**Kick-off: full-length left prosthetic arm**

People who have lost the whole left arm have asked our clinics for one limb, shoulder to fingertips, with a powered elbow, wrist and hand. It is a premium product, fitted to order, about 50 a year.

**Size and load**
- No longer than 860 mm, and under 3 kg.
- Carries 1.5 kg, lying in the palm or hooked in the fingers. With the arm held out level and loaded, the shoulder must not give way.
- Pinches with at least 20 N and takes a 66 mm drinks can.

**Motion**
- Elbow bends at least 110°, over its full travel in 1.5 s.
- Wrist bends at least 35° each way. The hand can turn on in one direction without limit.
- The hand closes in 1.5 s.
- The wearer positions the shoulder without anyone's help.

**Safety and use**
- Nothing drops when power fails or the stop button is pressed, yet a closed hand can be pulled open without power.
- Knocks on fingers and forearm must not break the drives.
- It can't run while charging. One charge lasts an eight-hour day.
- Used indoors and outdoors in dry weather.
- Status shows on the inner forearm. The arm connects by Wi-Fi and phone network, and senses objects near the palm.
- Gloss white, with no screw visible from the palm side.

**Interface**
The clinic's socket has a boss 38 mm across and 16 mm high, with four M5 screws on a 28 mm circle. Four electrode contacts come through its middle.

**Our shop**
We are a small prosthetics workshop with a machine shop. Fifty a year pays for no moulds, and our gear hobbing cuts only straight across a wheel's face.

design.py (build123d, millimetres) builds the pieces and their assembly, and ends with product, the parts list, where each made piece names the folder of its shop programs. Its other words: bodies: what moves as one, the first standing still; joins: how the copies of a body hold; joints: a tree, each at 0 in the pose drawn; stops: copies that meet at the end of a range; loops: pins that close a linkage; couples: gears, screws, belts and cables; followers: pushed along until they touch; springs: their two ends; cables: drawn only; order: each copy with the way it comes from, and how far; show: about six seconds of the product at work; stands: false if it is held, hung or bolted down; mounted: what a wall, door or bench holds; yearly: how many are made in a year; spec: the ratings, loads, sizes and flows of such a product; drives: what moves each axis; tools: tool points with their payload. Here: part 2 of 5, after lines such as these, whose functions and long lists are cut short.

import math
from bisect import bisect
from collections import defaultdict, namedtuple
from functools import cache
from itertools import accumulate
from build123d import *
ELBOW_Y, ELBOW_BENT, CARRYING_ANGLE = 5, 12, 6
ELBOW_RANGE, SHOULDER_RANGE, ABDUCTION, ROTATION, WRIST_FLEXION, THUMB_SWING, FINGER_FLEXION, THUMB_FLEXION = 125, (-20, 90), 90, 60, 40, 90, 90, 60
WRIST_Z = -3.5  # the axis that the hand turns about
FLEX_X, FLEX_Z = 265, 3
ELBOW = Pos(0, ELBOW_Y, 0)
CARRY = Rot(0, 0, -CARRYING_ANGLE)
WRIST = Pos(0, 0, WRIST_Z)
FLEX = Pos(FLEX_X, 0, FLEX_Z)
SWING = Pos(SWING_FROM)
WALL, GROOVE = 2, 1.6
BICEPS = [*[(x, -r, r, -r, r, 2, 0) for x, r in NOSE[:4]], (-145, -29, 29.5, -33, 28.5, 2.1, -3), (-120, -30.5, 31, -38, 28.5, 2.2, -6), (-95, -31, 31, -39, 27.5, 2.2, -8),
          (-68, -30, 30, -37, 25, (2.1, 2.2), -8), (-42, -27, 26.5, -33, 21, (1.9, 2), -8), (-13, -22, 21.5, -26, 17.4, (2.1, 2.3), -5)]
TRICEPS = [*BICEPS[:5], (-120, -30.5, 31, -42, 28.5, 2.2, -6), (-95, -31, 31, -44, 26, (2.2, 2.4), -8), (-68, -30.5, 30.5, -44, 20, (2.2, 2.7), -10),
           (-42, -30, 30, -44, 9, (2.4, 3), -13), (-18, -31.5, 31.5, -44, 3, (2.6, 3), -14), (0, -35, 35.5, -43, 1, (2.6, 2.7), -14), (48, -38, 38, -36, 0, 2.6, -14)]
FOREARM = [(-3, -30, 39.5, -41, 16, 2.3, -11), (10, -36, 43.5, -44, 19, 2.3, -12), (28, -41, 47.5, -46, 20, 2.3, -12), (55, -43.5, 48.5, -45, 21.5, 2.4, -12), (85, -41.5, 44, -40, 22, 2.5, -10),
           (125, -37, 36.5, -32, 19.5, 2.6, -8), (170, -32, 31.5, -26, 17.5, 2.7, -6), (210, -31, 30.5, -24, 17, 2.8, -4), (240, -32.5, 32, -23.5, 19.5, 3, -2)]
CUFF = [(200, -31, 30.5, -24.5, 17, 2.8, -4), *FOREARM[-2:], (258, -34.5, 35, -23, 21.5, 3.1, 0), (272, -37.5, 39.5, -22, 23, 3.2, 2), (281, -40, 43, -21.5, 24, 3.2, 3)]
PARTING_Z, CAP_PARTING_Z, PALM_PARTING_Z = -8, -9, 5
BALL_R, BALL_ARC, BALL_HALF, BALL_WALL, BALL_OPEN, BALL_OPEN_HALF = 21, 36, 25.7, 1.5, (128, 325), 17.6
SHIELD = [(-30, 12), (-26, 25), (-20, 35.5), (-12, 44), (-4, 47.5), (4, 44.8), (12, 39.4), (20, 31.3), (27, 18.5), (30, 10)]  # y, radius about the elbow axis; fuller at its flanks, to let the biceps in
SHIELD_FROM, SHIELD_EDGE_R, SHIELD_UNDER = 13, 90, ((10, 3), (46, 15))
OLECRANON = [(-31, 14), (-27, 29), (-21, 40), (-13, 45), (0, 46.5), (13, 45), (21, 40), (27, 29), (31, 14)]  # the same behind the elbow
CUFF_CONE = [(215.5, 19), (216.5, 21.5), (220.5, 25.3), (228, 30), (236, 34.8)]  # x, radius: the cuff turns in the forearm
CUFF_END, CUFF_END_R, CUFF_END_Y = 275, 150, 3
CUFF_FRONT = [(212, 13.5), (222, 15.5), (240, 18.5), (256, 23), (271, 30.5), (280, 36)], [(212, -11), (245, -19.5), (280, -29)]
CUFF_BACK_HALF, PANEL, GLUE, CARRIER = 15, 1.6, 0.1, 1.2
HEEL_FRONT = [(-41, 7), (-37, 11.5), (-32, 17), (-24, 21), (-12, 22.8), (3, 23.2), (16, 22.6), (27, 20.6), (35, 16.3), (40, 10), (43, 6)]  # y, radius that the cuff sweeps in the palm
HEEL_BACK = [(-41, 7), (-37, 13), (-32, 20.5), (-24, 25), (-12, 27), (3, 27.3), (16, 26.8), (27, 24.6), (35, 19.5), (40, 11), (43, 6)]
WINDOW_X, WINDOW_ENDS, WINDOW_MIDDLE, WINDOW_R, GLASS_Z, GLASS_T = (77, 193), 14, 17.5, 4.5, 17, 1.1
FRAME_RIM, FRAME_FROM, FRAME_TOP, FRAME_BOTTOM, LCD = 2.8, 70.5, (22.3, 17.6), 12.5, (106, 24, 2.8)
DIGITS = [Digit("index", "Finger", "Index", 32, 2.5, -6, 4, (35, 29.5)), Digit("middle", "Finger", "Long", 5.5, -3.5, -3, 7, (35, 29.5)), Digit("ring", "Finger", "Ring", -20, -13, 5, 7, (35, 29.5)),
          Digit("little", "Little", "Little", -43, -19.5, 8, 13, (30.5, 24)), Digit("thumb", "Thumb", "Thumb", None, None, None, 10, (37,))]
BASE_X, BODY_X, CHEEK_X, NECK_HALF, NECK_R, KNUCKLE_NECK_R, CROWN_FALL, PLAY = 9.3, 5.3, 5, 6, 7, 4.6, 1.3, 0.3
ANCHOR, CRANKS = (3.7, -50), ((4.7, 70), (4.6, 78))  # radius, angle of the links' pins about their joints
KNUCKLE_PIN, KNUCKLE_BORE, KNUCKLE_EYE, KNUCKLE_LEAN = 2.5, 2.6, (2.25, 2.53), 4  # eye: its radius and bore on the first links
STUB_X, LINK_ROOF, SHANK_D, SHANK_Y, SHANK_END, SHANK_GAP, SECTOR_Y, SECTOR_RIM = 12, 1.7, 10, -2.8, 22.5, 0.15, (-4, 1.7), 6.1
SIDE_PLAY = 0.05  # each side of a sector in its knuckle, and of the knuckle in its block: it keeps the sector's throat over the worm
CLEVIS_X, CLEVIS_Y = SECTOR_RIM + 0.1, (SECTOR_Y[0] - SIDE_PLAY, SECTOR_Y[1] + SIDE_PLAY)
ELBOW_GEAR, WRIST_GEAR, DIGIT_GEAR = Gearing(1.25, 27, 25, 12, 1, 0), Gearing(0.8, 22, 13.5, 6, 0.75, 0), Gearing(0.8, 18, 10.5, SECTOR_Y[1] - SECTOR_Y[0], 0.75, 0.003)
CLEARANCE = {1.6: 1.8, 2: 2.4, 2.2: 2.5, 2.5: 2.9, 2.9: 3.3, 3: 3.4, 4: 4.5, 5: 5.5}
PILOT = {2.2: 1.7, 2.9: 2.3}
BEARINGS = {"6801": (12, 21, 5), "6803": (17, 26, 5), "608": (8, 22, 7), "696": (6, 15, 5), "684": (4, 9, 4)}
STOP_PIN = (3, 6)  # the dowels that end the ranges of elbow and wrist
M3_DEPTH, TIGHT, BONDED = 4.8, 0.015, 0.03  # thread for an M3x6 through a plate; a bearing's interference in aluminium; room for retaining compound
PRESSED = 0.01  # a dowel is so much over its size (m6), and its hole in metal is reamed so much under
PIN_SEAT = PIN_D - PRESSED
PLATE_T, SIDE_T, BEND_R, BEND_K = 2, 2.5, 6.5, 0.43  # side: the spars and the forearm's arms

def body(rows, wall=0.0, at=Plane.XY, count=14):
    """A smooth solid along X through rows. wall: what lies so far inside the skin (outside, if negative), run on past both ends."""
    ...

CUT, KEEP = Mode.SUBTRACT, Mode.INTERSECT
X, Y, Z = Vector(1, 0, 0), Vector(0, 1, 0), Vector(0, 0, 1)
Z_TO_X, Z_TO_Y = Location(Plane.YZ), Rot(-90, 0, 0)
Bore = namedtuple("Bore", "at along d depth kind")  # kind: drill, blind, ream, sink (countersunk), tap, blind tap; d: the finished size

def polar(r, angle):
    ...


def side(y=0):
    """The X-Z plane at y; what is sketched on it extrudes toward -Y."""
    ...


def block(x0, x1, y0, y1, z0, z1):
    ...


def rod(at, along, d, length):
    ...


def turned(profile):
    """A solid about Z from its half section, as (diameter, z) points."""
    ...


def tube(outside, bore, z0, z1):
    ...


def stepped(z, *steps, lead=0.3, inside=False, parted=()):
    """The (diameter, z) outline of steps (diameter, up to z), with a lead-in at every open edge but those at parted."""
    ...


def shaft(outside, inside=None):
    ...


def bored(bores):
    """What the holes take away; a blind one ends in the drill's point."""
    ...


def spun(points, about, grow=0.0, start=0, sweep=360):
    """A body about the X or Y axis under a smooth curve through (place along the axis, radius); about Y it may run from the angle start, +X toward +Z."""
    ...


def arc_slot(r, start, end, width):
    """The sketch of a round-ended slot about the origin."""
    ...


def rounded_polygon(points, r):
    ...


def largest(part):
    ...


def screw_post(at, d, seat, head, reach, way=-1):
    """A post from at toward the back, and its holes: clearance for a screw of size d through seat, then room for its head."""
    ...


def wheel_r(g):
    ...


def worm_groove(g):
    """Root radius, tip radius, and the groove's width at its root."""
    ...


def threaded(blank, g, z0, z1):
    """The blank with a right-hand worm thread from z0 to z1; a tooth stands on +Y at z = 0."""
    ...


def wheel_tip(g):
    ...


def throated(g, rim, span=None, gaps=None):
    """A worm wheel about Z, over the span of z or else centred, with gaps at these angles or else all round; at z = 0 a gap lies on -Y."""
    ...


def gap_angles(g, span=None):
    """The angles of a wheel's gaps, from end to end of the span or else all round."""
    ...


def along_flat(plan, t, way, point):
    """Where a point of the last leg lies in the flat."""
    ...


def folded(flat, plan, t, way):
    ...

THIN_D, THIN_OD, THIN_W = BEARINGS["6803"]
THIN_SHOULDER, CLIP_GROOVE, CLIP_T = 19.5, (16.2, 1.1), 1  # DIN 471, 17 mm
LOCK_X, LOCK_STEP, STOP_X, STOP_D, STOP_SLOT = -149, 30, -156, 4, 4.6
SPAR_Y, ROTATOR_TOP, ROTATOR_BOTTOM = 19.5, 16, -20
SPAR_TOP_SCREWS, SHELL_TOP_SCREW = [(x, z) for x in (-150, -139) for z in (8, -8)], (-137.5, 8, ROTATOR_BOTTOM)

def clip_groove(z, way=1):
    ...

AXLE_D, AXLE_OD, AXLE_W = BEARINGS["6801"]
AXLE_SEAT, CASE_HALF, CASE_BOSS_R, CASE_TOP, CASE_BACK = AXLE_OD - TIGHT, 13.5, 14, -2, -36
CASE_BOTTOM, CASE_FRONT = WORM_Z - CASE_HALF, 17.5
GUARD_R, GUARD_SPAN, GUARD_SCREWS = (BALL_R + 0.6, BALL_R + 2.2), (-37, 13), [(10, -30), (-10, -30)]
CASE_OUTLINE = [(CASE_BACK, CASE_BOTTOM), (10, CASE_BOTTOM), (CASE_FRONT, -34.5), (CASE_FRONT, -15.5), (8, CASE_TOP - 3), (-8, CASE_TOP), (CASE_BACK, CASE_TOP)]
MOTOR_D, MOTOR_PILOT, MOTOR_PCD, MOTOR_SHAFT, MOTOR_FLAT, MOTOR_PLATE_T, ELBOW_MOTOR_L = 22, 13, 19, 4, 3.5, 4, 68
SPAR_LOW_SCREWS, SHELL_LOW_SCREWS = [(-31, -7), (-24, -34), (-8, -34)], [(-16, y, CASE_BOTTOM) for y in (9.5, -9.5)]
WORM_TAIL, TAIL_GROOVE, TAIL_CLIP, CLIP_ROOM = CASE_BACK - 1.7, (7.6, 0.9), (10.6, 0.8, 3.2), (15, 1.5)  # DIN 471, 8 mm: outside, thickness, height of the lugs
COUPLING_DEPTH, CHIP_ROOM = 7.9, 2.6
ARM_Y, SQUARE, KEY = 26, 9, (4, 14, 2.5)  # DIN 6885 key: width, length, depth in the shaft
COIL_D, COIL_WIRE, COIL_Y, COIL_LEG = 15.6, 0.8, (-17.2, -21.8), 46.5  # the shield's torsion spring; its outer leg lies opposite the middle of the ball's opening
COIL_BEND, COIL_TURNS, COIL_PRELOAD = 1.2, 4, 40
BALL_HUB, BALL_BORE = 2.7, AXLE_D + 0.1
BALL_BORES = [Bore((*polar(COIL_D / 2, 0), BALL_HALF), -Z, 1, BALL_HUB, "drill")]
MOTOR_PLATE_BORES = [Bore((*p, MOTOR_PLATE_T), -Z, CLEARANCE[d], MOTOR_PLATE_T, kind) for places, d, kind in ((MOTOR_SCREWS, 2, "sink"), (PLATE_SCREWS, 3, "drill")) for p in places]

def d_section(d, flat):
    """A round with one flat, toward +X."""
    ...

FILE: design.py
def make_elbow_motor_plate():
    with BuildPart() as plate:
        with BuildSketch():
            RectangleRounded(2 * CASE_HALF - 0.2, 2 * CASE_HALF, 3)
            Circle(MOTOR_PILOT / 2 + 0.1, mode=CUT)
        extrude(amount=MOTOR_PLATE_T)
        add(rod((0, 0, MOTOR_PLATE_T), -Z, *CLIP_ROOM), mode=CUT)
        add(bored(MOTOR_PLATE_BORES), mode=CUT)
    return plate.part


def make_elbow_guard():
    """It keeps fingers out of the wheel and grease in, where the ball turns away as the elbow bends."""
    with BuildPart() as guard:
        with BuildSketch(side(CASE_HALF)):
            add(arc_slot(sum(GUARD_R) / 2, *GUARD_SPAN, GUARD_R[1] - GUARD_R[0]))
            Polygon(*corners(CASE_FRONT, CASE_FRONT + PLATE_T, CASE_OUTLINE[2][1], -13), align=None)
        extrude(amount=2 * CASE_HALF)
        add([rod((CASE_FRONT, *p), X, CLEARANCE[2.5], PLATE_T) for p in GUARD_SCREWS], mode=CUT)
    return guard.part


def ball_r(y, inside=0.0):
    """The ball's radius at y from its middle, so far under its skin."""
    return math.sqrt((BALL_ARC - inside) ** 2 - y * y) - (BALL_ARC - BALL_R)


def ball_body(inside=0.0, half=BALL_HALF, whole=True):
    """The ball about Z, or its upper half."""
    z0 = -half if whole else 0
    with BuildPart() as ball:
        with BuildSketch(Plane.XZ):
            with BuildLine():
                ThreePointArc(*[(ball_r(z, inside), z) for z in (z0, (z0 + half) / 2, half)])
                Polyline((ball_r(half, inside), half), (0, half), (0, z0), (ball_r(z0, inside), z0))
            make_face()
        revolve(axis=Axis.Z)
    return ball.part


def make_ball_half():
    """Its opening for the gear housing is centred on -X."""
    # Two halves close round the gears, so the ball has a hairline seam
    span = (BALL_OPEN[1] - BALL_OPEN[0]) / 2
    with BuildPart() as half:
        add(ball_body(whole=False))
        add(ball_body(BALL_WALL, BALL_HALF - BALL_HUB, False), mode=CUT)
        Cylinder(BALL_BORE / 2, 3 * BALL_HALF, mode=CUT)
        with BuildSketch():
            Polygon((0, 0), *[polar(2 * BALL_R, 180 + k * span / 2) for k in range(-2, 3)], align=None)
        extrude(amount=BALL_OPEN_HALF, mode=CUT)
        add(bored(BALL_BORES), mode=CUT)
    return half.part


def make_shield_spring():
    (y0, y1), r = COIL_Y, COIL_D / 2
    top, bottom, knee = y0 - COIL_WIRE / 2, y1 + COIL_WIRE / 2, math.sqrt(r * r - 2 * r * COIL_BEND)
    wire = lambda at, along: Face(Wire.make_circle(COIL_WIRE / 2 - 0.01, Plane(at, z_dir=along)))
    with BuildPart() as spring:
        add(tube(COIL_D + COIL_WIRE, COIL_D - COIL_WIRE, y1, y0))
        extrude(wire((0, -knee, top), Y), knee - AXLE_D / 2 + 2)  # into the axle
        revolve(wire((0, -knee, top), Y), Axis((COIL_BEND, -knee, 0), Z), 90)
        with Locations(Rot(0, 0, -COIL_LEG)):  # into the ball
            add(Solid.extrude(wire((r, 0, bottom - COIL_BEND), Z), -Z * (BALL_HALF + bottom - COIL_BEND - COIL_WIRE / 2)))
            add(Solid.revolve(wire((r, 0, bottom - COIL_BEND), Z), 80, Axis((0, -COIL_BEND, bottom - COIL_BEND), X)))
    return spring.part


def make_shield():
    """Taped across the ball's halves with removable acrylic tape; it sinks into the forearm when the elbow bends far. Its tongue holds it flush."""
    (x0, z0), (x1, z1) = SHIELD_UNDER
    with BuildPart() as shield:
        add(Pos(0, -ELBOW_Y, 0) * forearm_skin())
        add(spun(SHIELD, "y", 0, 0, 120), mode=KEEP)
        with Locations((SHIELD_FROM - SHIELD_EDGE_R, 0)):
            Cylinder(SHIELD_EDGE_R, 100, mode=CUT)
        add(Z_TO_Y * ball_body(-GLUE / 2, BALL_HALF + 3), mode=CUT)
        split(bisect_by=Plane((x0, 0, z0), z_dir=(z0 - z1, 0, x1 - x0)))
        add(block(-99, 99, 0.7 - BALL_HALF, BALL_HALF - 0.7, -99, 99), mode=KEEP)
        add(block(x1 - 8, TONGUE_END, -ELBOW_Y - 3, -ELBOW_Y + 3, LINER_Z - 2.6, LINER_Z))
    return largest(shield.part)


# ---- Upper arm: two bent spars, battery, generator and shells
TONGUE_END, LINER_Z = 49.5, 16
CARRY_SIN, CARRY_COS = math.sin(math.radians(CARRYING_ANGLE)), math.cos(math.radians(CARRYING_ANGLE))
in_housing = lambda x, y: (x * CARRY_COS + y * CARRY_SIN, y * CARRY_COS - x * CARRY_SIN)
SPAR_END = -155
SPAR_PLANS = {1: [(0, CASE_HALF), (-42, CASE_HALF), in_housing(-58, SPAR_Y), in_housing(SPAR_END, SPAR_Y)],
              -1: [(0, -CASE_HALF), in_housing((CASE_HALF - SPAR_Y * CARRY_COS) / CARRY_SIN, -SPAR_Y), in_housing(SPAR_END, -SPAR_Y)]}
CELL_D, PACK_X, CELLS = 18.6, (-124, -57), [(0, 12), (9.3, -4.1), (-9.3, -4.1)]
GENERATOR, DRIVER = ((-112, 11.5, -23), 14, 42), (-108, -68, 2, 16, -37, -32)
CRADLE_SCREWS = {1: [(-128, -5), (-66, -17)], -1: [(-128, -5)]}
POWER_BOARD, POWER_HOLES, POWER_POST, BOARD_T = (-54.5, -22.5, -16.5, 16.5, 1.5), [(-51.5, 13.5), (-25.5, -13.5)], (-24.5, 11), 1.6
POWER_PLUGS = {"battery": (-50.7, -3.2), "electrodes": (-46, 12.2), "switch": (-41.7, 11.5), "stop": (-37.4, 11), "charger": (-33.1, 11), "generator": (-28.8, 11), "driver": (-33, -3.3), "harness": (-33.5, 3.6)}
SHELF = (CASE_TOP + 0.1, CASE_TOP + 1.2)  # under the power board, 2.3 clear for the plugs' tails and the parts below
BALL_BUFFER, SMALL_INSERT = (-27, -17.4, 9, 13), (3, 3)
DOOR_SCREWS, DOOR_RIBS = [(x, y) for x in (-117, -78) for y in (25.8, -25.8)], (-110, -75)
SWITCH_AT, ON_OFF_AT, JACK_AT, WELL_T, KNOB_WELL = (-119, -7.5, -36), (-133, -9, -33), (-121, 8, -36), 2.5, (42, 15)
WELLS = ((SWITCH_AT, 7.2), (ON_OFF_AT, 7.2), (JACK_AT, 8.2))  # stop button, power switch, charging socket


def spar_flat(way):
    s = lambda x: along_flat(SPAR_PLANS[way], SIDE_T, -way, in_housing(x, way * SPAR_Y))
    with BuildSketch() as flat:
        add(rounded_polygon([(3, -38), (29, -38), (37, -22), (72, -22), (84, -13), (s(SPAR_END), -13), (s(SPAR_END), 12), (100, 12), (70, CASE_TOP), (0, CASE_TOP), (-6, -10)], 3))
        Circle(CASE_BOSS_R)
        Circle(AXLE_OD / 2 - 1.5, mode=CUT)
        with Locations(*[(-x, z) for x, z in SPAR_LOW_SCREWS], *[(s(x), z) for x, z in SPAR_TOP_SCREWS + CRADLE_SCREWS[way]]):
            Circle(CLEARANCE[3] / 2, mode=CUT)
    return flat.sketch


def make_outer_spar():
    return folded(spar_flat(1), SPAR_PLANS[1], SIDE_T, -1)


def make_inner_spar():
    return folded(spar_flat(-1), SPAR_PLANS[-1], SIDE_T, 1)


def cells(grow=0.0):
    with BuildPart() as pack:
        with BuildSketch(Plane.YZ.offset(PACK_X[0] - grow)):
            Polygon(*CELLS[::-1], align=None)
            offset(amount=CELL_D / 2 + grow)
        extrude(amount=PACK_X[1] - PACK_X[0] + 2 * grow)
    return pack.part


def make_battery_cradle():
    (x0, x1), (at, d, length), (bx0, bx1, by0, by1, bz) = PACK_X, GENERATOR, POWER_BOARD
    with BuildPart() as cradle:
        add(block(x0 - 7.5, x1 - 6, 1, SPAR_Y, -15, -10))  # bed
        add([block(x0 - 7.5, x0, way * 10, way * SPAR_Y, -15, 0) for way in (1, -1)])
        add(block(x0 - 7.5, x0, -SPAR_Y, SPAR_Y, -15, -9))
        add([block(x - 3, x + 3, 3.4, SPAR_Y, DRIVER[5], -10) for x in (-103, -80)])  # saddles
        add(block(-69.2, x1 - 6, 8, SPAR_Y, -20.5, -10))
        add(block(*DRIVER[:2], 3.4, DRIVER[3], DRIVER[5], DRIVER[5] + 1.5))
        add([block(x1 - 8, x1 + 1.8, 1, 12, -15, -9), block(x1, x1 + 1.8, -14, 12, -10, SHELF[1]), block(x1, bx1, by0, by1, *SHELF)])  # shelf for the power board
        add(CARRY.inverse() * block(*BALL_BUFFER, CASE_TOP, CASE_TOP + 1.2))  # the ball stops on this finger
        for x, y in POWER_HOLES:
            add(rod((x, y, bz), -Z, 5.5, bz - SHELF[0]))
            add(rod((x, y, bz), -Z, SMALL_INSERT[0], 8), mode=CUT)
        add(rod((*POWER_POST, bz), -Z, 2.5, bz - SHELF[0]))
        add(cells(0.1), mode=CUT)
        add(rod(Vector(at) - X, X, d + GLUE, length + 1.5), mode=CUT)
        add([rod((x, way * SPAR_Y, z), -Y * way, PILOT[2.9], 9) for way, screws in CRADLE_SCREWS.items() for x, z in screws], mode=CUT)
    return cradle.part


def board(outline, holes, d):
    with BuildPart() as bare:
        with BuildSketch():
            add(rounded_polygon(outline, 1.5))
            with Locations(*holes):
                Circle(d / 2, mode=CUT)
        extrude(amount=BOARD_T)
    return bare.part


def corners(x0, x1, y0, y1):
    return [(x0, y0), (x1, y0), (x1, y1), (x0, y1)]


def make_power_board():
    return board(corners(*POWER_BOARD[:4]), POWER_HOLES, 2.4)


def make_biceps_panel():
    with BuildPart() as panel:
        add(body(BICEPS, count=18))
        add(body(BICEPS, WALL, count=18), mode=CUT)
        clip = body(BICEPS[3:-1], WALL / 2)
        for x in DOOR_RIBS:  # they hold the battery down
            add((block(x - 0.8, x + 0.8, -8, 8, 16, 40) & clip) - cells(0.1))
        for x, y in DOOR_SCREWS:
            add(block(x - 3, x + 3, y - math.copysign(3, y), 2 * y, PARTING_Z - 1, 20) & clip)
            add(rod((x, y, PARTING_Z - 1), Z, PILOT[2.2], 9.5), mode=CUT)
        split(bisect_by=Plane.XY.offset(PARTING_Z))
        add(CARRY.inverse() * Z_TO_Y * ball_body(-0.6, BALL_HALF + 2), mode=CUT)
        with BuildSketch(side(40)):  # clear of the spars and their screws
            Polygon((-68, PARTING_Z), (0, PARTING_Z - 1), (0, 0), (-30, -2), align=None)
        extrude(amount=80, mode=CUT)
    return largest(panel.part)


def knob_well(wall=0.0):
    """Room for finger and thumb round the lock's knob, whose waist lies level with the skin."""
    with BuildPart() as well:
        with BuildSketch(Plane((LOCK_X, 0, ROTATOR_BOTTOM - 1.7 + wall))):
            SlotOverall(*(size + 2 * wall for size in KNOB_WELL), rotation=90)
        extrude(amount=-20)
    return well.part


def make_rear_shell():
    to_housing = CARRY.inverse()
    with BuildPart() as shell:
        add(body(TRICEPS, count=22))
        add(body(TRICEPS, WALL, count=22), mode=CUT)
        add(block(-210, -57, -50, 50, PARTING_Z, 50), mode=CUT)
        with BuildSketch(Plane.XY.offset(PARTING_Z)):  # its rim curls in beside the biceps, across a widening gap
            Polygon((-58, -29.1), (-42, -27.4), (-16, -24.5), (0, -24.5), (0, 26), (-16, 25), (-42, 27.3), (-58, 29.1), align=None)
        extrude(amount=50, mode=CUT)
        extrude(to_housing * side(50) * rounded_polygon([(-24, 12), (-9.5, -10), (60, -10), (60, 12)], 1), 100, dir=to_housing.y_axis.direction * -1, mode=CUT)
        add(to_housing * (block(-0.3, 80, -60, 60, -60, 20) - spun(OLECRANON, "y", 0, -100, 75)), mode=CUT)
        add(to_housing * Z_TO_Y * ball_body(-0.6, BALL_HALF + 0.3), mode=CUT)
        clip = body(TRICEPS[3:-1], WALL / 2)
        add(knob_well(1.4) & body(TRICEPS[2:-1], WALL / 2))
        add(knob_well(), mode=CUT)
        add(rod((LOCK_X, 0, ROTATOR_BOTTOM), -Z, 12.6, 3), mode=CUT)
        for at, d in WELLS:
            add(rod(Vector(at) + Z * WELL_T, -Z, 15.4, 12) & clip)
        for at, d in WELLS:
            add(Pos(at) * turned([(0, -14), (12.4, -14), (12.4, 0), (d, 0), (d, WELL_T + 0.5), (0, WELL_T + 0.5)]), mode=CUT)
        for at, d, seat, head in [(SHELL_TOP_SCREW, 3, 2, 6.2), *[((to_housing * Pos(p)).position, 3, 2, 6.2) for p in SHELL_LOW_SCREWS], *[((x, y, PARTING_Z), 2.2, 3, 4.6) for x, y in DOOR_SCREWS]]:
            post, holes = screw_post(tuple(at), d, seat, head, 40)
            add(post & clip)
            add(holes, mode=CUT)
    return largest(shell.part)


# ---- Forearm: two side arms (one bent), board tray, display and shells
CHASSIS_Y, ARM_END, ARM_TOP, ARM_BOTTOM, EYE_R = 21, 199, 7, -14, 8.5
ARM_PLANS = {1: [(0, ELBOW_Y + ARM_Y), (68, ELBOW_Y + ARM_Y), (108, CHASSIS_Y), (ARM_END, CHASSIS_Y)], -1: [(0, -CHASSIS_Y), (ARM_END, -CHASSIS_Y)]}
TRAY_SCREWS, FRAME_SCREWS, WRIST_SCREWS = [(56, -9), (137.5, -9)], [(118, 2), (151, 2)], [(x, WRIST_Z + z) for x in (168, 194) for z in (5.5, -5.5)]
ARM_WINDOWS = [((24, 47), 9), ((75, 101), 9)]
SQUARE_CORNERS, SQUARE_STOCK = AXLE_D + 0.2, 0.25  # the arms are broached for the axle's squares
TRAY_X, TRAY_Z, MAIN_BOARD = (52, 141), -25, (60.5, 133, -19, 19, -21.5)
MAIN_HOLES = [(x, y) for x in (63.5, 130) for y in (16, -16)]
MAIN_PLUGS = {"harness": (65, 0), "display": (85, 12), "wifi": (84, -13), "cellular": (114, -9), "wrist motor": (119.5, -15.7), "slip ring": (116.5, 15.7)}
TRAY_CLIP = (TRAY_SCREWS[0][0] + 3.5, 0, -4)  # on a post over the harness's plug
SHELL_SCREWS = [(66, 11, TRAY_Z - 8), (178, 11, WRIST_Z - 15)]
ANTENNA, KEEL, WING = (48, 10), (41, -36), (38, -34.2, -24)  # length, width; where the two lie, under and beside the tray, 10 mm or more from the board and the side arms
ANTENNAS = [Pos(KEEL[0], -ANTENNA[1] / 2, KEEL[1]), Pos(WING) * Rot(-90, 0, 0) * Pos(0, -ANTENNA[1], 0)]

def arm_flat(way, stock=0):
    """stock: what the laser leaves in the square for the broach."""
    s = lambda x: along_flat(ARM_PLANS[way], SIDE_T, way, (x, way * CHASSIS_Y)) if x > ARM_PLANS[1][2][0] else x
    with BuildSketch() as flat:
        add(rounded_polygon([(0, -EYE_R + 1), (22, ARM_BOTTOM), (s(155), ARM_BOTTOM), (s(ARM_END), ARM_BOTTOM + 1), (s(ARM_END), ARM_TOP - 1), (s(155), ARM_TOP), (0, ARM_TOP)], 2))
        Circle(EYE_R)
        with BuildSketch(mode=CUT):
            Rectangle(SQUARE - 2 * stock, SQUARE - 2 * stock)
            Circle(SQUARE_CORNERS / 2 - stock, mode=KEEP)
        for (x0, x1), high in ARM_WINDOWS:
            with Locations(((x0 + x1) / 2, (ARM_TOP + ARM_BOTTOM) / 2)):
                SlotOverall(x1 - x0, high, mode=CUT)
        keyholes = [(SPACER_MIDDLE, WRIST_Z)]  # a key reaches the wrist's set screw through it
        with Locations(*[(s(x), z) for x, z in TRAY_SCREWS + FRAME_SCREWS + WRIST_SCREWS + keyholes]):
            Circle(CLEARANCE[3] / 2, mode=CUT)
    return flat.sketch


def make_radius_arm():
    return folded(arm_flat(1), ARM_PLANS[1], SIDE_T, 1)


def make_ulna_arm():
    return folded(arm_flat(-1), ARM_PLANS[-1], SIDE_T, -1)


def arm_face(x, way):
    return ARM_PLANS[way][0][1] if x < ARM_PLANS[1][1][0] else way * CHASSIS_Y


def make_board_tray():
    with BuildPart() as tray:
        add(block(*TRAY_X, MAIN_BOARD[2], MAIN_BOARD[3], TRAY_Z, TRAY_Z + 1.6))
        for x, z in TRAY_SCREWS:
            for way in (1, -1):
                y = arm_face(x, way)
                add([block(x - 3.5, x + 3.5, y, y - way * 8.5, TRAY_Z + 2, z + 4), block(x - 3.5, x + 3.5, 0, y - way * 2, TRAY_Z, TRAY_Z + 4)])
                add(rod((x, y, z), -Y * way, PILOT[2.9], 9), mode=CUT)
        add(block(TRAY_CLIP[0] - 4, TRAY_CLIP[0], -4, 4, TRAY_Z, TRAY_CLIP[2] + 4))
        for x, y in MAIN_HOLES:
            add(rod((x, y, MAIN_BOARD[4]), -Z, 5.5, MAIN_BOARD[4] - TRAY_Z + 2))
            add(rod((x, y, MAIN_BOARD[4]), -Z, PILOT[2.2], 8), mode=CUT)
        x, y, z = SHELL_SCREWS[0]
        for way in (1, -1):
            add(rod((x, way * y, z), Z, 7, TRAY_Z - z + 1))
            add(rod((x, way * y, z), Z, PILOT[2.9], 8.5), mode=CUT)
        (length, width), (x, z) = ANTENNA, KEEL
        add([block(x, x + length, -width / 2, width / 2, z, z + 1.4), block(TRAY_X[0], x + length, -0.8, 0.8, z, TRAY_Z)])
        x, y, z = WING
        add([block(x, x + length, y, y + 1.4, z, z + width), *[block(at, at + 5, y, MAIN_BOARD[2], z, z + 1.6) for at in (TRAY_X[0], x + length - 12)]])
        add([block(at, at + 5, MAIN_BOARD[2] - 2, MAIN_BOARD[2] + 1, TRAY_Z, z + 1.6) for at in (TRAY_X[0], x + length - 12)])
    return tray.part


def make_main_board():
    return board(corners(*MAIN_BOARD[:4]), MAIN_HOLES, 2.4)


def window(grow=0.0, x0=None):
    """The display's outline: barrel sides and round corners."""
    (a, b), end, middle = (WINDOW_X[0] - grow if x0 is None else x0, WINDOW_X[1] + grow), WINDOW_ENDS + grow, WINDOW_MIDDLE + grow
    with BuildSketch() as shape:
        with BuildLine():
            for way in (1, -1):
                ThreePointArc((a, way * end), ((a + b) / 2, way * middle), (b, way * end))
            Line((a, -end), (a, end))
            Line((b, -end), (b, end))
        make_face()
        fillet(shape.vertices(), WINDOW_R + grow)
    return shape.sketch


def make_display_frame():
    with BuildPart() as frame:
        extrude(Plane.XY.offset(FRAME_BOTTOM) * window(FRAME_RIM, FRAME_FROM), 12, dir=Z)
        split(bisect_by=Plane((FRAME_FROM, 0, FRAME_TOP[0]), z_dir=(FRAME_TOP[0] - FRAME_TOP[1], 0, WINDOW_X[1] + FRAME_RIM - FRAME_FROM)), keep=Keep.BOTTOM)
        for x, z in FRAME_SCREWS:
            for way in (1, -1):
                add([block(x - 3.5, x + 3.5, way * CHASSIS_Y, way * (CHASSIS_Y - 8.5), z - 4, ARM_TOP + 1), block(x - 3.5, x + 3.5, way * (CHASSIS_Y - 2), way * (CHASSIS_Y - 8.5), z, FRAME_BOTTOM + 1)])
                add(rod((x, way * CHASSIS_Y, z), -Y * way, PILOT[2.9], 9), mode=CUT)
        loft([Plane.XY.offset(GLASS_Z) * window(0.15), Plane.XY.offset(FRAME_TOP[0] + 0.2) * window(1.8, FRAME_FROM + 1.2)], ruled=True, mode=CUT)
        extrude(Plane.XY.offset(GLASS_Z) * window(0.15), GLASS_T, dir=-Z, mode=CUT)
        with Locations((sum(WINDOW_X) / 2, 0, GLASS_Z)):
            Box(LCD[0] + 1, LCD[1] + 0.6, 2 * (GLASS_Z - FRAME_BOTTOM), mode=CUT)
    return frame.part


@cache
def forearm_skin():
    return body(FOREARM, count=16)


def cuff_cone(grow=0.0):
    return WRIST * spun(CUFF_CONE, "x", grow)


@cache
def forearm_shell():
    with BuildPart() as shell:
        add(forearm_skin())
        add(body(FOREARM, WALL, count=16), mode=CUT)
        add(block(0.8, 230, -60, 60, -60, 60), mode=KEEP)
        add(ELBOW * spun(SHIELD, "y", GROOVE, -10, 150), mode=CUT)
        add(ELBOW * spun(OLECRANON, "y", 1, -120, 105), mode=CUT)
        add(cuff_cone(1.2), mode=CUT)
        add(rod((CUFF_CONE[0][0] - GROOVE, 0, WRIST_Z), X, 2 * CUFF_CONE[1][1] + 1, 10), mode=CUT)
        add(rod((0, -50, 0), Y, 13, 100), mode=CUT)
        extrude(Plane.XY.offset(FRAME_BOTTOM - 2) * window(FRAME_RIM + 0.25, FRAME_FROM - 0.25), 20, dir=Z, mode=CUT)
    return largest(shell.part)


def forearm_half(way):
    with BuildPart() as half:
        add(forearm_shell())
        add([block(-10, 250, 0, -60 * way, -60, 60), block(-10, 250, -GROOVE / 2 - 0.2, GROOVE / 2 + 0.2, 0, 60)], mode=CUT)
        clip = body(FOREARM[2:], WALL / 2)
        for (x, y, z), d in zip(SHELL_SCREWS, (2.9, 3)):
            post, holes = screw_post((x, way * y, z), d, 3, 6.2, 20)
            add(post & clip)
            add(holes, mode=CUT)
    return largest(half.part)


def make_outer_forearm_shell():
    return forearm_half(1)


def make_inner_forearm_shell():
    return forearm_half(-1)


def seam_liner(x0, x1, floor):
    """A dark strip bonded under the groove between the forearm shells."""
    with BuildPart() as liner:
        add(block(x0, x1, -5, 5, floor, 40))
        add(body(FOREARM, WALL + GLUE, count=16), mode=KEEP)
    return liner.part


def make_elbow_seam_liner():
    return seam_liner(47, FRAME_FROM - 0.5, LINER_Z)


def make_wrist_seam_liner():
    return seam_liner(WINDOW_X[1] + FRAME_RIM + 0.5, CUFF_CONE[0][0] - GROOVE - 0.3, 13.5)


# ---- Wrist rotator: a gearmotor with a spring brake, a slip ring and a spindle in two 6803 bearings
WRIST_CASE_X, WRIST_CASE_HALF, WRIST_WALL_X, WRIST_MOTOR_L, WRIST_PCD, WRIST_PILOT = (160, 204), 15, 163, 64, 17, 10
# The motor's flat drives a steel coupling (225 MPa at most), and that the spindle through a tolerance ring which slips at 2.2 N m: 21 N on the thumb turns the hand, and the gearhead is spared.
WRIST_SHAFT, WRIST_FLAT, WRIST_SOCKET, COUPLING_D, SPINDLE_RING, SPINDLE_RING_L = 5, 4.5, 13.2, 7.8, (6, 7.5), 16
SLIP_RING, SLIP_ROOM, SPACER_L, WRIST_BEARING_X = (165.5, 179.5, 22, 8), 24, 7, 183  # from, to, outside, bore; the room passes the circlip's lugs
# The slip ring's stator rides on its rotor, whose end is bonded in the spindle. A dowel that stands loosely in its slot keeps it from turning.
STAY, STAY_X, STAY_TIP, ROTOR_SEAT, SLIP_ROTOR = (3, 10), 174.5, 9.5, 2, 12
SPACER_X, SPINDLE_END = WRIST_BEARING_X + THIN_W, SLIP_RING[1] + 1
SPINDLE_RING_X = SPINDLE_END + ROTOR_SEAT + 0.5
SEAL_X, SEAL_GROOVE, SPINDLE_FACE, SPIGOT, LEAD_HOLE = SPACER_X + SPACER_L + THIN_W + 0.5, (23.5, 1.85), 207, (7, 2), (6, 3.2)
SEAL_LAND, WRIST_MOTOR_SCREWS = 0.9, [polar(WRIST_PCD / 2, a) for a in (90, 210, 330)]
SPACER_GROOVE = (THIN_OD - 2.4, 3.15)
SPACER_MIDDLE = SPACER_X + SPACER_L / 2  # a set screw on each side reaches into its groove
YOKE_SCREWS = [(y, z) for y in (4.8, -4.8) for z in (6.8, -6.8)]
WRIST_SECTION = [(y * a, z * b) for (a, b), pair in zip(((1, 1), (-1, 1), (-1, -1), (1, -1)), (1, -1, 1, -1)) for y, z in [(CHASSIS_Y, 10), (15, WRIST_CASE_HALF)][::pair]]
WRIST_NOTCH = (WRIST_CASE_X[0] + 14, 4.5, -7.5)  # up to x, half width, floor: the slip ring's ribbon leaves its rear face, and is drawn out here
WRIST_CASE_BORES = [*[Bore((WRIST_CASE_X[0], *p), X, CLEARANCE[2], WRIST_WALL_X - WRIST_CASE_X[0], "drill") for p in WRIST_MOTOR_SCREWS],
                    *[Bore((x, way * CHASSIS_Y, z - WRIST_Z), -Y * way, 3, M3_DEPTH, "blind tap") for x, z in WRIST_SCREWS for way in (1, -1)],
                    *[Bore((SHELL_SCREWS[1][0], way * SHELL_SCREWS[1][1], -WRIST_CASE_HALF), Z, 3, 5.8, "blind tap") for way in (1, -1)],
                    *[Bore((SPACER_MIDDLE, way * CHASSIS_Y, 0), -Y * way, 3, CHASSIS_Y - 11, "tap") for way in (1, -1)], Bore((STAY_X, CHASSIS_Y, 0), -Y, STAY[0] - PRESSED, CHASSIS_Y - 11, "ream")]
WRIST_SPINDLE_PROFILE = stepped(SPINDLE_END, (THIN_D, SEAL_X - 0.5), (THIN_SHOULDER, SEAL_X), (THIN_OD - 0.2, SPINDLE_FACE), (SPIGOT[0] - 0.03, SPINDLE_FACE + SPIGOT[1]), lead=0.2)
WRIST_SPINDLE_BORES = [Bore((0, LEAD_HOLE[0], SPINDLE_FACE), -Z, LEAD_HOLE[1], SPINDLE_FACE - SPINDLE_END, "drill"), *[Bore((*p, SPINDLE_FACE), -Z, 2.5, 3.8, "blind tap") for p in YOKE_SCREWS]]
RING_SEAT = Bore((0, 0, SPINDLE_END), Z, SPINDLE_RING[1], SPINDLE_RING_X - SPINDLE_END + SPINDLE_RING_L + 1.5, "blind")  # reamed
ROTOR_RECESS = stepped(SPINDLE_END, (SLIP_ROTOR + BONDED, SPINDLE_END + ROTOR_SEAT), (SPINDLE_RING[1], SPINDLE_RING_X + 1), inside=True, parted=(SPINDLE_RING_X + 1,))
COUPLING_PROFILE = stepped(WRIST_WALL_X + 1, (COUPLING_D, SPINDLE_RING_X), (SPINDLE_RING[0], SPINDLE_RING_X + SPINDLE_RING_L + 0.5))
SPACER_PROFILE = stepped(0, (THIN_OD - 0.05, SPACER_L), lead=0.2), stepped(0, (21, 0.6), (THIN_D + 1, SPACER_L - 0.6), (21, SPACER_L), inside=True, lead=0.2)


def make_wrist_housing(holes=True):
    x0, x1 = WRIST_CASE_X
    with BuildPart() as housing:
        extrude(Plane.YZ.offset(x0) * rounded_polygon(WRIST_SECTION, 2), x1 - x0, dir=X)
        add(Z_TO_X * shaft([(WRIST_PILOT, x0), (WRIST_PILOT, WRIST_WALL_X), (SLIP_ROOM, WRIST_WALL_X), (SLIP_ROOM, WRIST_BEARING_X), (THIN_OD, WRIST_BEARING_X), (THIN_OD, x1 - 0.4), (THIN_OD + 0.8, x1)]), mode=CUT)
        with BuildSketch(Plane.XY.offset(WRIST_NOTCH[2])):
            with Locations((x0, 0)):
                SlotOverall(2 * (WRIST_NOTCH[0] - x0), 2 * WRIST_NOTCH[1])
        extrude(amount=-10, mode=CUT)
        if holes:
            add(bored(WRIST_CASE_BORES), mode=CUT)
    return housing.part


def make_wrist_spindle():
    d, width = SEAL_GROOVE
    with BuildPart() as spindle:
        add(shaft(WRIST_SPINDLE_PROFILE))
        add([clip_groove(WRIST_BEARING_X, -1), tube(THIN_OD + 1, d, SEAL_X + SEAL_LAND, SEAL_X + SEAL_LAND + width), shaft(ROTOR_RECESS)], mode=CUT)
        add(bored([RING_SEAT, *WRIST_SPINDLE_BORES]), mode=CUT)
    return spindle.part


def make_wrist_coupling():
    z = COUPLING_PROFILE[0][1]
    with BuildPart() as coupling:
        add(shaft(COUPLING_PROFILE))
        extrude(Plane.XY.offset(z) * d_section(WRIST_SHAFT + BONDED, WRIST_FLAT + BONDED), WRIST_SOCKET, dir=Z, mode=CUT)
        add(turned([(0, z), (WRIST_SHAFT + 1, z), (0, z + WRIST_SHAFT / 2 + 0.5)]), mode=CUT)
        add(bored([Bore((0, 0, z), Z, 4, WRIST_SOCKET + 2, "blind")]), mode=CUT)
    return coupling.part


def make_bearing_spacer():
    with BuildPart() as spacer:
        add(shaft(*SPACER_PROFILE))
        add(tube(THIN_OD + 1, SPACER_GROOVE[0], (SPACER_L - SPACER_GROOVE[1]) / 2, (SPACER_L + SPACER_GROOVE[1]) / 2), mode=CUT)
    return spacer.part


# ---- Wrist flexion: a worm gear in the cuff
# Its wheel slips on a tolerance ring at 3.5 N m (47 N on the palm); a harder push lays the hand on two dowels in the yoke's slots.
PIVOT_D, PIVOT_OD, PIVOT_W = BEARINGS["684"]
YOKE_IN, YOKE_OUT, YOKE_BACK_T, YOKE_HALF, YOKE_EYE = 9.5, 9.5 + PIVOT_W, 3, 10, 7.5
# The worm sits on the flat of a ground shaft of its own, between two flanged bushes that take its thrust. The cradle is a channel, whose walls hold the nose to 0.03 at the rated load.
FLEX_WORM_Z, MOUNT_X, MOUNT_TOP, MOUNT_BOTTOM, MOUNT_NOSE = FLEX_Z - WRIST_GEAR.centres, (247, 253), 5.5, -18.7, (270.1, 5.4, -6.8)  # nose: from, half width, top
MOUNT_WALL, MOUNT_SLOPE, TROUGH_HALF, TROUGH_R = -10.3, [(271.8, -16.2), (266.3, -10.3)], 7, 2.1  # the walls' top; their end, which the fork passes
TROUGH_FLOOR = FLEX_WORM_Z - worm_groove(WRIST_GEAR)[1] - 0.5
REAR_BUSH, NOSE_BUSH, WORM_SEAT, FLEX_SOCKET = (5, 7, 5, 10, 1), (3, 4.5, 4, 7, 0.75), (4, 3.5), 3.8  # bore, outside, length, flange, its thickness; the shaft's diameter and flat in the worm
BEAK, LIP_UNDER, FRONT_LIP, BACK_LIP, LIP_Y = (277, -11.6), 2.2, (45, 90), (-90, -41), (-33, 36)  # the beak and the carrier's lips keep fingers out of the seam as the wrist bends
LEAD_Y, LEAD_NOTCH = -23.5, 6  # the back lip is notched where the slip ring's lead crosses into the palm
FLEX_MOTOR, FLEX_MOTOR_SCREWS, SMALL_SHAFT, SMALL_FLAT, CARRIER_SEAT = (16, 34), [(6.3, 2), (-6.3, 2)], 3, 2.5, 1.6
MOUNT_SCREWS, CARRIER_SCREWS = [(sum(MOUNT_X) / 2, -1)], [(sum(MOUNT_X) / 2, y, MOUNT_BOTTOM) for y in (6.3, -6.3)]
MOUNT_DOWELS, FLEX_STOP_R, TAIL_R = [(sum(MOUNT_X) / 2, z) for z in (3.2, -5.2)], 9, 2.7  # the dowels set the worm's centre distance
WRIST_YOKE_OUTLINE = [(SPINDLE_FACE, WRIST_Z - YOKE_HALF), (MOUNT_X[1], WRIST_Z - YOKE_HALF), (FLEX_X + 4, FLEX_Z - 6.3), (FLEX_X + 2, FLEX_Z + 7.2), (FLEX_X - 8, FLEX_Z + 9.7), (240, WRIST_Z + YOKE_HALF), (SPINDLE_FACE, WRIST_Z + YOKE_HALF)]
WRIST_YOKE_BORES = [Bore((FLEX_X, YOKE_OUT, FLEX_Z), -Y, PIVOT_OD + BONDED, 2 * YOKE_OUT, "ream"), *[Bore((x, YOKE_OUT, z), -Y, CLEARANCE[2], 2 * YOKE_OUT, "drill") for x, z in MOUNT_SCREWS],
                    *[Bore((x, way * YOKE_OUT, z), -Y * way, PIN_SEAT, PIVOT_W, "ream") for x, z in MOUNT_DOWELS for way in (1, -1)],
                    Bore((SPINDLE_FACE, 0, WRIST_Z), X, SPIGOT[0], YOKE_BACK_T, "ream"), Bore((SPINDLE_FACE, 0, WRIST_Z + LEAD_HOLE[0]), X, LEAD_HOLE[1], YOKE_BACK_T, "drill"),
                    *[Bore((SPINDLE_FACE, y, WRIST_Z + z), X, CLEARANCE[2.5], YOKE_BACK_T, "drill") for y, z in YOKE_SCREWS]]
MOUNT_BORES = [*[Bore((MOUNT_X[0], 0, FLEX_WORM_Z), X, bush[1], to - MOUNT_X[0], "ream") for bush, to in ((REAR_BUSH, MOUNT_X[1]), (NOSE_BUSH, BEAK[0]))],
               *[Bore((MOUNT_X[0], y, FLEX_WORM_Z + z), X, CLEARANCE[1.6], 6, "drill") for y, z in FLEX_MOTOR_SCREWS],
               *[Bore((x, YOKE_IN, z), -Y, PIN_SEAT, 2 * YOKE_IN, "ream") for x, z in MOUNT_DOWELS],
               *[Bore((x, way * YOKE_IN, z), -Y * way, 2, 4.7, "blind tap") for x, z in MOUNT_SCREWS for way in (1, -1)], *[Bore(p, Z, 2, 3.1, "blind tap") for p in CARRIER_SCREWS]]
FLEX_THREAD, FLEX_HUB, FLEX_WORM_START, FLEX_WORM_END = (-5.5, 3.5), 7.2, MOUNT_X[1] + REAR_BUSH[4] - FLEX_X + 0.05, MOUNT_NOSE[0] - NOSE_BUSH[4] - FLEX_X - 0.05
FLEX_WORM_PROFILE = stepped(FLEX_WORM_START, (FLEX_HUB, FLEX_THREAD[0]), (2 * worm_groove(WRIST_GEAR)[1], FLEX_THREAD[1]), (FLEX_HUB, FLEX_WORM_END), lead=0.2, parted=(FLEX_THREAD[1], FLEX_WORM_END))
FLEX_SHAFT_PROFILE = stepped(MOUNT_X[0] - FLEX_X + 0.9, (REAR_BUSH[0], FLEX_WORM_START), (WORM_SEAT[0], FLEX_WORM_END - 0.2), (NOSE_BUSH[0], FLEX_WORM_END + NOSE_BUSH[2] + 0.5), lead=0.2)
FLEX_WORM_BORES = [Bore(((WORM_SEAT[1] - WORM_SEAT[0]) / 2, 0, FLEX_WORM_START), Z, WORM_SEAT[1], FLEX_WORM_END - FLEX_WORM_START, "drill")]
FLEX_SHAFT_BORES = [Bore(((SMALL_FLAT - SMALL_SHAFT) / 2, 0, FLEX_SHAFT_PROFILE[0][1]), Z, SMALL_FLAT, FLEX_SOCKET + 1.4, "blind")]
FORK_IN, FORK_OUT, FORK_R, WHEEL_PINS, WRIST_RING = 5.8, 9, 7, [polar(3.75, a) for a in (90, 270)], (11, 12.5)
FLEX_WHEEL_PROFILE = stepped(-WRIST_GEAR.face / 2, (2 * (wheel_r(WRIST_GEAR) + WRIST_GEAR.module), WRIST_GEAR.face / 2), lead=0.15), stepped(-WRIST_GEAR.face / 2, (WRIST_RING[1], WRIST_GEAR.face / 2), inside=True, lead=0.2)
FLEX_HUB_PROFILE = stepped(0.05 - FORK_IN, (WRIST_RING[0], WRIST_GEAR.face / 2), (13.6, FORK_IN - 0.05), lead=0.2)
FLEX_HUB_BORES = [Bore((*p, FORK_IN), -Z, PIN_SEAT, 2 * FORK_IN, "ream") for p in WHEEL_PINS]


def make_wrist_yoke(holes=True):
    with BuildPart() as yoke:
        with BuildSketch(side(YOKE_OUT)):
            Polygon(*WRIST_YOKE_OUTLINE, align=None)
            with Locations((FLEX_X, FLEX_Z)):
                Circle(YOKE_EYE)
                add(arc_slot(FLEX_STOP_R, 180 - WRIST_FLEXION, 180 + WRIST_FLEXION, STOP_PIN[0] + 0.1), mode=CUT)
        extrude(amount=2 * YOKE_OUT)
        with BuildSketch(Plane.XY.offset(-20)):
            with Locations((SPINDLE_FACE + YOKE_BACK_T, 0)):
                RectangleRounded(100, 2 * YOKE_IN, 2.1, align=(Align.MIN, Align.CENTER))
        extrude(amount=40, mode=CUT)
        if holes:
            add(bored(WRIST_YOKE_BORES), mode=CUT)
    return yoke.part


def make_worm_cradle(holes=True):
    x0, half, top = MOUNT_NOSE
    with BuildPart() as cradle:
        add(block(*MOUNT_X, -YOKE_IN, YOKE_IN, MOUNT_BOTTOM, MOUNT_TOP))
        with BuildSketch(side(YOKE_IN)):
            Polygon((MOUNT_X[1], MOUNT_BOTTOM), (x0 + 1, MOUNT_BOTTOM), *MOUNT_SLOPE, (MOUNT_X[1], MOUNT_WALL), align=None)
        extrude(amount=2 * YOKE_IN)
        with BuildSketch(Plane.XY.offset(TROUGH_FLOOR)):
            with Locations(((MOUNT_X[1] + x0) / 2, 0)):
                RectangleRounded(x0 - MOUNT_X[1], 2 * TROUGH_HALF, TROUGH_R)
        extrude(amount=10, mode=CUT)
        with BuildSketch(side(half)):
            Polygon((x0, MOUNT_BOTTOM), (x0 + 1, MOUNT_BOTTOM), BEAK, (BEAK[0], top), (x0, top), align=None)
        extrude(amount=2 * half)
        if holes:
            add(bored(MOUNT_BORES), mode=CUT)
    return cradle.part


def make_wrist_worm():
    with BuildPart() as worm:
        add(threaded(shaft(FLEX_WORM_PROFILE), WRIST_GEAR, *FLEX_THREAD), clean=False)
        extrude(Plane.XY.offset(FLEX_WORM_START) * d_section(*(size + BONDED for size in WORM_SEAT)), FLEX_WORM_END - FLEX_WORM_START, dir=Z, mode=CUT, clean=False)
    return worm.part


def make_worm_shaft():
    d, flat = WORM_SEAT
    with BuildPart() as part:
        add(shaft(FLEX_SHAFT_PROFILE))
        add(block(flat - d / 2, d, -d, d, FLEX_WORM_START, FLEX_WORM_END), mode=CUT)
        extrude(Plane.XY.offset(FLEX_SHAFT_PROFILE[0][1]) * d_section(SMALL_SHAFT + SLIDING, SMALL_FLAT + SLIDING), FLEX_SOCKET, dir=Z, mode=CUT)
        add(bored(FLEX_SHAFT_BORES), mode=CUT)
    return part.part


def make_wrist_wheel():
    with BuildPart() as wheel:
        add(throated(WRIST_GEAR, wheel_tip(WRIST_GEAR)))
        add(shaft(FLEX_WHEEL_PROFILE[1]), mode=CUT)
    return wheel.part


def make_wrist_hub():
    with BuildPart() as hub:
        add(shaft(FLEX_HUB_PROFILE))
        Cylinder(PIVOT_D / 2, 20, mode=CUT)
        add(bored(FLEX_HUB_BORES), mode=CUT)
    return hub.part


def before_palm(less=0.0):
    """All that lies on the elbow's side of the seam between cuff and palm."""
    return rod((CUFF_END - CUFF_END_R, CUFF_END_Y, -50), Z, 2 * (CUFF_END_R - less), 100)


@cache
def cuff_shell():
    with BuildPart() as shell:
        add(body(CUFF, count=10))
        add(body(CUFF, PANEL, count=10), mode=CUT)
        add(cuff_cone() + block(CUFF_CONE[-1][0], 300, -60, 60, -60, 60), mode=KEEP)
        add(before_palm(), mode=KEEP)
    return shell.part


def cuff_front(grow):
    """What the front panel covers, seen from the palm's side."""
    with BuildPart() as zone:
        with BuildSketch(Plane.XY.offset(WRIST_Z)):
            with BuildLine():
                a, b = Spline(*[(x, y + grow) for x, y in CUFF_FRONT[0]]), Spline(*[(x, y - grow) for x, y in CUFF_FRONT[1]])
                Line(a @ 0, b @ 0)
                Line(a @ 1, b @ 1)
            make_face()
        extrude(amount=40, dir=Z)
    return zone.part


def make_cuff_front_panel():
    with BuildPart() as panel:
        add(cuff_shell())
        add(cuff_front(-GROOVE / 2), mode=KEEP)
    return largest(panel.part)


def cuff_side(way):
    with BuildPart() as panel:
        add(cuff_shell())
        add([cuff_front(GROOVE / 2), block(200, 300, way * (CUFF_BACK_HALF + GROOVE), -way * 60, -60, 0), block(200, 300, way * 5, -way * 60, -1, 60)], mode=CUT)
    return largest(panel.part)


def make_cuff_outer_panel():
    return cuff_side(1)


def make_cuff_inner_panel():
    return cuff_side(-1)


def make_cuff_back_panel():
    with BuildPart() as panel:
        add(cuff_shell())
        add(block(200, 300, -CUFF_BACK_HALF, CUFF_BACK_HALF, -60, 0), mode=KEEP)
        add([rod(p, -Z, 4.8, 10) for p in CARRIER_SCREWS], mode=CUT)
    return largest(panel.part)


def cuff_lip(heel, start, end):
    """A band about the flexion axis that the palm's edge slides over."""
    band = spun(heel, "y", -LIP_UNDER, start, end - start) - spun(heel, "y", -LIP_UNDER - CARRIER, start - 1, end - start + 2)
    return FLEX * band & block(200, 300, *LIP_Y, -60, 60)


def make_cuff_carrier():
    """The dark sleeve that shows in the cuff's grooves."""
    skin, beyond = PANEL + GLUE, block(CUFF_CONE[-1][0] - 3, 300, -60, 60, -60, 60)
    with BuildPart() as carrier:
        add(body(CUFF, skin, count=10))
        add(cuff_cone() + beyond, mode=KEEP)
        add(body(CUFF, skin + CARRIER, count=10) & (cuff_cone(-CARRIER) + beyond), mode=CUT)
        add(rod((200, 0, WRIST_Z), X, 35.4, 20), mode=CUT)
        clip = body(CUFF, skin + CARRIER / 2, count=10)
        for way in (1, -1):  # pads that bear on the yoke
            add(block(231, 243, way * (YOKE_OUT + 0.05), way * 40, WRIST_Z + 3, WRIST_Z + 6) & clip)
        for x, y, z in CARRIER_SCREWS:
            add(rod((x, y, z), -Z, 6, 6) & clip)
            add(rod((x, y, z + 1), -Z, CLEARANCE[2], 8), mode=CUT)
            add(rod((x, y, z - CARRIER_SEAT), -Z, 4.6, 8), mode=CUT)
        add(before_palm(-0.4), mode=KEEP)
        add(cuff_lip(HEEL_FRONT, *FRONT_LIP) & body(CUFF, skin + 0.1, count=10))
        notches = [block(200, 300, HEEL_FOOT[2] - 0.5, HEEL_FOOT[3] + 0.5, -60, 60), block(200, 300, LEAD_Y - LEAD_NOTCH / 2, LEAD_Y + LEAD_NOTCH / 2, -60, 60)]
        add((cuff_lip(HEEL_BACK, *BACK_LIP) - notches) & body(CUFF, skin + 0.1, count=10))
    return largest(carrier.part)


# ---- Digit drives: a gearmotor and worm in a knuckle block, each from its joint's axis
BLOCK_BACK, BLOCK_WALL, BLOCK_HALF, BLOCK_BOTTOM, BLOCK_STEP, WORM_SLOT = -11.5, -8.5, 8.5, -17, -7.6, 4.3
DIGIT_WORM_Z, DIGIT_MOTOR, THUMB_MOTOR, FACE_SCREWS, WORM_JOURNAL = -DIGIT_GEAR.centres, (12, 32), (13, 28), 4.5, 4.5
NOSE_FACE, NOSE_D, NOSE_HIGH, NOSE_HALF, SWING_NOSE_T = 2.5, 2.5, 5.4, 9.2, 4  # a plate on the block carries the worm's nose, and its thrust away from the motor
NOSE_SCREWS, SWING_NOSE_SCREWS = [(y, DIGIT_WORM_Z) for y in (6.2, -6.2)], [(6.2, z) for z in (-9, -13.8)]
BLOCK_OUTLINE = [(BLOCK_BACK, BLOCK_BOTTOM), (NOSE_FACE, BLOCK_BOTTOM), (NOSE_FACE, -7), (4.5, -4.6), (4.5, -1.5), (1.8, 3), (-1.8, 3), (-6, -2.5), (BLOCK_BACK, -2.5)]
SWING_OUTLINE = [(BLOCK_BACK, BLOCK_BOTTOM), (NOSE_FACE, BLOCK_BOTTOM), (NOSE_FACE, -5.2), (3.6, -3.2), (3.6, 0.6), (1.6, 3), (-1.8, 3), (-6, -2.5), (BLOCK_BACK, -2.5)]
KNUCKLE_SLOT = (-NECK_HALF - SIDE_PLAY, NECK_HALF + SIDE_PLAY)
THUMB_STEP = -14.2  # under it the thumb's block is narrower
BLOCK_FEET, FOOT_THREAD = [(-5.5, y) for y in (6.4, -6.4)], (2, 4.5)
FOOT_MIDDLE, SOLE_STOCK = -14.5, 2  # a finger's block stands on a sole that slants by its roll: the height at which the screws cross the middle of its legs, and the stock for the slant
FINGER_BLOCKS = dict(zip(("Index knuckle block", "Knuckle block", "Ring knuckle block", "Little knuckle block"), DIGITS))
# The swing has no clutch of its own: it lies along the wrist rotator, which slips first, at 21 to 25 N on the thumb's tip. With the hand held fast it bears 50 N there (4.4 N m):
# two dowels drive the arm (510 MPa), the tooth takes 550 MPa, and the nose plate stands in a groove of the fork.
SWING_AT, ARM_LAYER, SWING_SLOT, SWING_HALF, SWING_D = 18, (-9.4, -4.4), (-9.5, CLEVIS_Y[1]), (-13.6, 8.5), 3

SWING_PINS, SWING_LOBE, HUB_FACE, NOSE_TONGUE = [polar(4.1, a) for a in (-155, -105)], 5.2, SECTOR_Y[0] - 0.05, 1.6
SWING_CHEEKS, SWING_HUB_R, SWING_BORE, THENAR_CORNER_R = (-12, 6), 3.2, SWING_D + 0.1, 10
SWING_FEET = [(-5.5, 6.3), (-5.5, -11.5)]
SWING_BLOCK = SWING * Pos(SWING_AT, 0, 0) * Rot(0, 0, 90)
GOOSENECK_R, GOOSENECK_FROM, GOOSENECK_TANG, THENAR_SCREWS, THENAR_SEAT = (14, 20), -77, [(30.5, -8.5), (30.5, 0), (21, 5)], [(17.8, 0.5), (26.5, -4)], 0.8
DIGIT_THREAD = (-3.5, 2.2)
WORM_NECK = (4.5, 2.65)  # diameter, width
DIGIT_WORM_PROFILE = stepped(BLOCK_BACK + 0.9, (WORM_JOURNAL - 0.05, BLOCK_WALL + 0.05), (5.6, DIGIT_THREAD[0]), (2 * worm_groove(DIGIT_GEAR)[1], DIGIT_THREAD[1]), (WORM_NECK[0], NOSE_FACE - 0.05),
                             (NOSE_D - 0.05, NOSE_FACE + PLATE_T - 0.1), lead=0.15, parted=(DIGIT_THREAD[1], NOSE_FACE - 0.05, NOSE_FACE + PLATE_T - 0.1))
WORM_GRIP, SLIDING, SECTOR_SPAN, SWING_SPAN = 9, 0.06, (-210, -70), (-190, -70)  # the worm slides on the motor's flat, and gives it no thrust
END_TOOTH, END_TOOTH_R = (3, 9), 0.85  # the outer side of a digit sector's end teeth is plain, and clears the worm: degrees into the span at its foot and at its tip; its root radius
DIGIT_WORM_BORES = [Bore(((SMALL_FLAT - SMALL_SHAFT) / 2, 0, DIGIT_WORM_PROFILE[0][1]), Z, SMALL_FLAT, WORM_GRIP + CHIP_ROOM, "blind")]


def block_bores(half, feet, pins, nose):
    """pins: (x, z, diameter)."""
    return [*[Bore((x, half[1], z), -Y, d - PRESSED, half[1] - half[0], "ream") for x, z, d in pins], Bore((BLOCK_BACK, 0, DIGIT_WORM_Z), X, WORM_JOURNAL, BLOCK_WALL - BLOCK_BACK, "ream"),
            *[Bore((BLOCK_BACK, 0, DIGIT_WORM_Z + way * FACE_SCREWS), X, CLEARANCE[1.6], BLOCK_WALL - BLOCK_BACK, "drill") for way in (1, -1)], *[Bore((x, y, BLOCK_BOTTOM), Z, *FOOT_THREAD, "blind tap") for x, y in feet],
            *[Bore((NOSE_FACE, *p), -X, 2, 4.6, "blind tap") for p in nose]]


def nose_bores(screws, t):
    return [Bore((0, DIGIT_WORM_Z, t), -Z, NOSE_D, t, "ream"), *[Bore((*p, t), -Z, CLEARANCE[2], t, "sink") for p in screws]]


def feet_of(digit):
    """Where a finger's block takes its screws, in the plan of the palm frame."""
    return [(x, y - FOOT_MIDDLE * math.tan(math.radians(digit.roll))) for x, y in BLOCK_FEET]


def foot_bores(digit):
    return [Bore(Vector(*p, BLOCK_BOTTOM).rotate(Axis.X, -digit.roll), Z.rotate(Axis.X, -digit.roll), *FOOT_THREAD, "blind tap") for p in feet_of(digit)]


KNUCKLE_BORES = block_bores((-BLOCK_HALF, BLOCK_HALF), [], [(0, 0, KNUCKLE_PIN), (*polar(*ANCHOR), KNUCKLE_PIN)], NOSE_SCREWS)
SWING_BLOCK_BORES = block_bores(SWING_CHEEKS, SWING_FEET, [(0, 0, SWING_D)], SWING_NOSE_SCREWS)
NOSE_BORES, SWING_NOSE_BORES = nose_bores(NOSE_SCREWS, PLATE_T), nose_bores(SWING_NOSE_SCREWS, SWING_NOSE_T)
SECTOR_Z = (-SECTOR_Y[1], -SECTOR_Y[0])  # a sector is wider than the worm's contact, on the side away from the link
SECTOR_GAPS, SWING_GAPS = gap_angles(DIGIT_GEAR, SECTOR_SPAN)[1:-1], gap_angles(DIGIT_GEAR, SWING_SPAN)
SWING_SECTOR_BORES = [Bore((*p, SECTOR_Z[1]), -Z, KNUCKLE_PIN + 0.07, SECTOR_Z[1] - SECTOR_Z[0], "ream") for p in SWING_PINS]
THUMB_ARM_BORES = [*[Bore((x, HUB_FACE, z), -Y, d, HUB_FACE - ARM_LAYER[0], "ream") for (x, z), d in (((0, 0), SWING_D + 0.03), *[(p, KNUCKLE_PIN - PRESSED) for p in SWING_PINS])],
                   *[Bore((x, ARM_LAYER[1], z), -Y, 3, ARM_LAYER[1] - ARM_LAYER[0], "tap") for x, z in THENAR_SCREWS]]


def knuckle(half, upper, lower, bores, outline=BLOCK_OUTLINE):
    with BuildPart() as part:
        extrude(side(half[1]) * rounded_polygon(outline, 2.1), half[1] - half[0], dir=-Y)
        add([block(BLOCK_WALL, 10, *upper, BLOCK_STEP, 10), block(BLOCK_WALL, 10, *lower, -20, BLOCK_STEP + (1.5 if upper[1] < lower[1] else 0))], mode=CUT)
        if bores:
            add(bored(bores), mode=CUT)
    return part.part


def finger_blank(holes=True):
    outline = [(x, z - SOLE_STOCK * (z == BLOCK_BOTTOM)) for x, z in BLOCK_OUTLINE]
    return knuckle((-BLOCK_HALF, BLOCK_HALF), KNUCKLE_SLOT, (-WORM_SLOT, WORM_SLOT), holes and KNUCKLE_BORES, outline)


def finger_block(piece):
    digit = FINGER_BLOCKS[piece]
    with BuildPart() as part:
        add(finger_blank())
        split(bisect_by=Plane(Rot(-digit.roll, 0, 0)).offset(BLOCK_BOTTOM))
        add(bored(foot_bores(digit)), mode=CUT)
    return part.part


def make_index_knuckle_block():
    return finger_block("Index knuckle block")


def make_knuckle_block():
    return finger_block("Knuckle block")


def make_ring_knuckle_block():
    return finger_block("Ring knuckle block")


def make_little_knuckle_block():
    return finger_block("Little knuckle block")
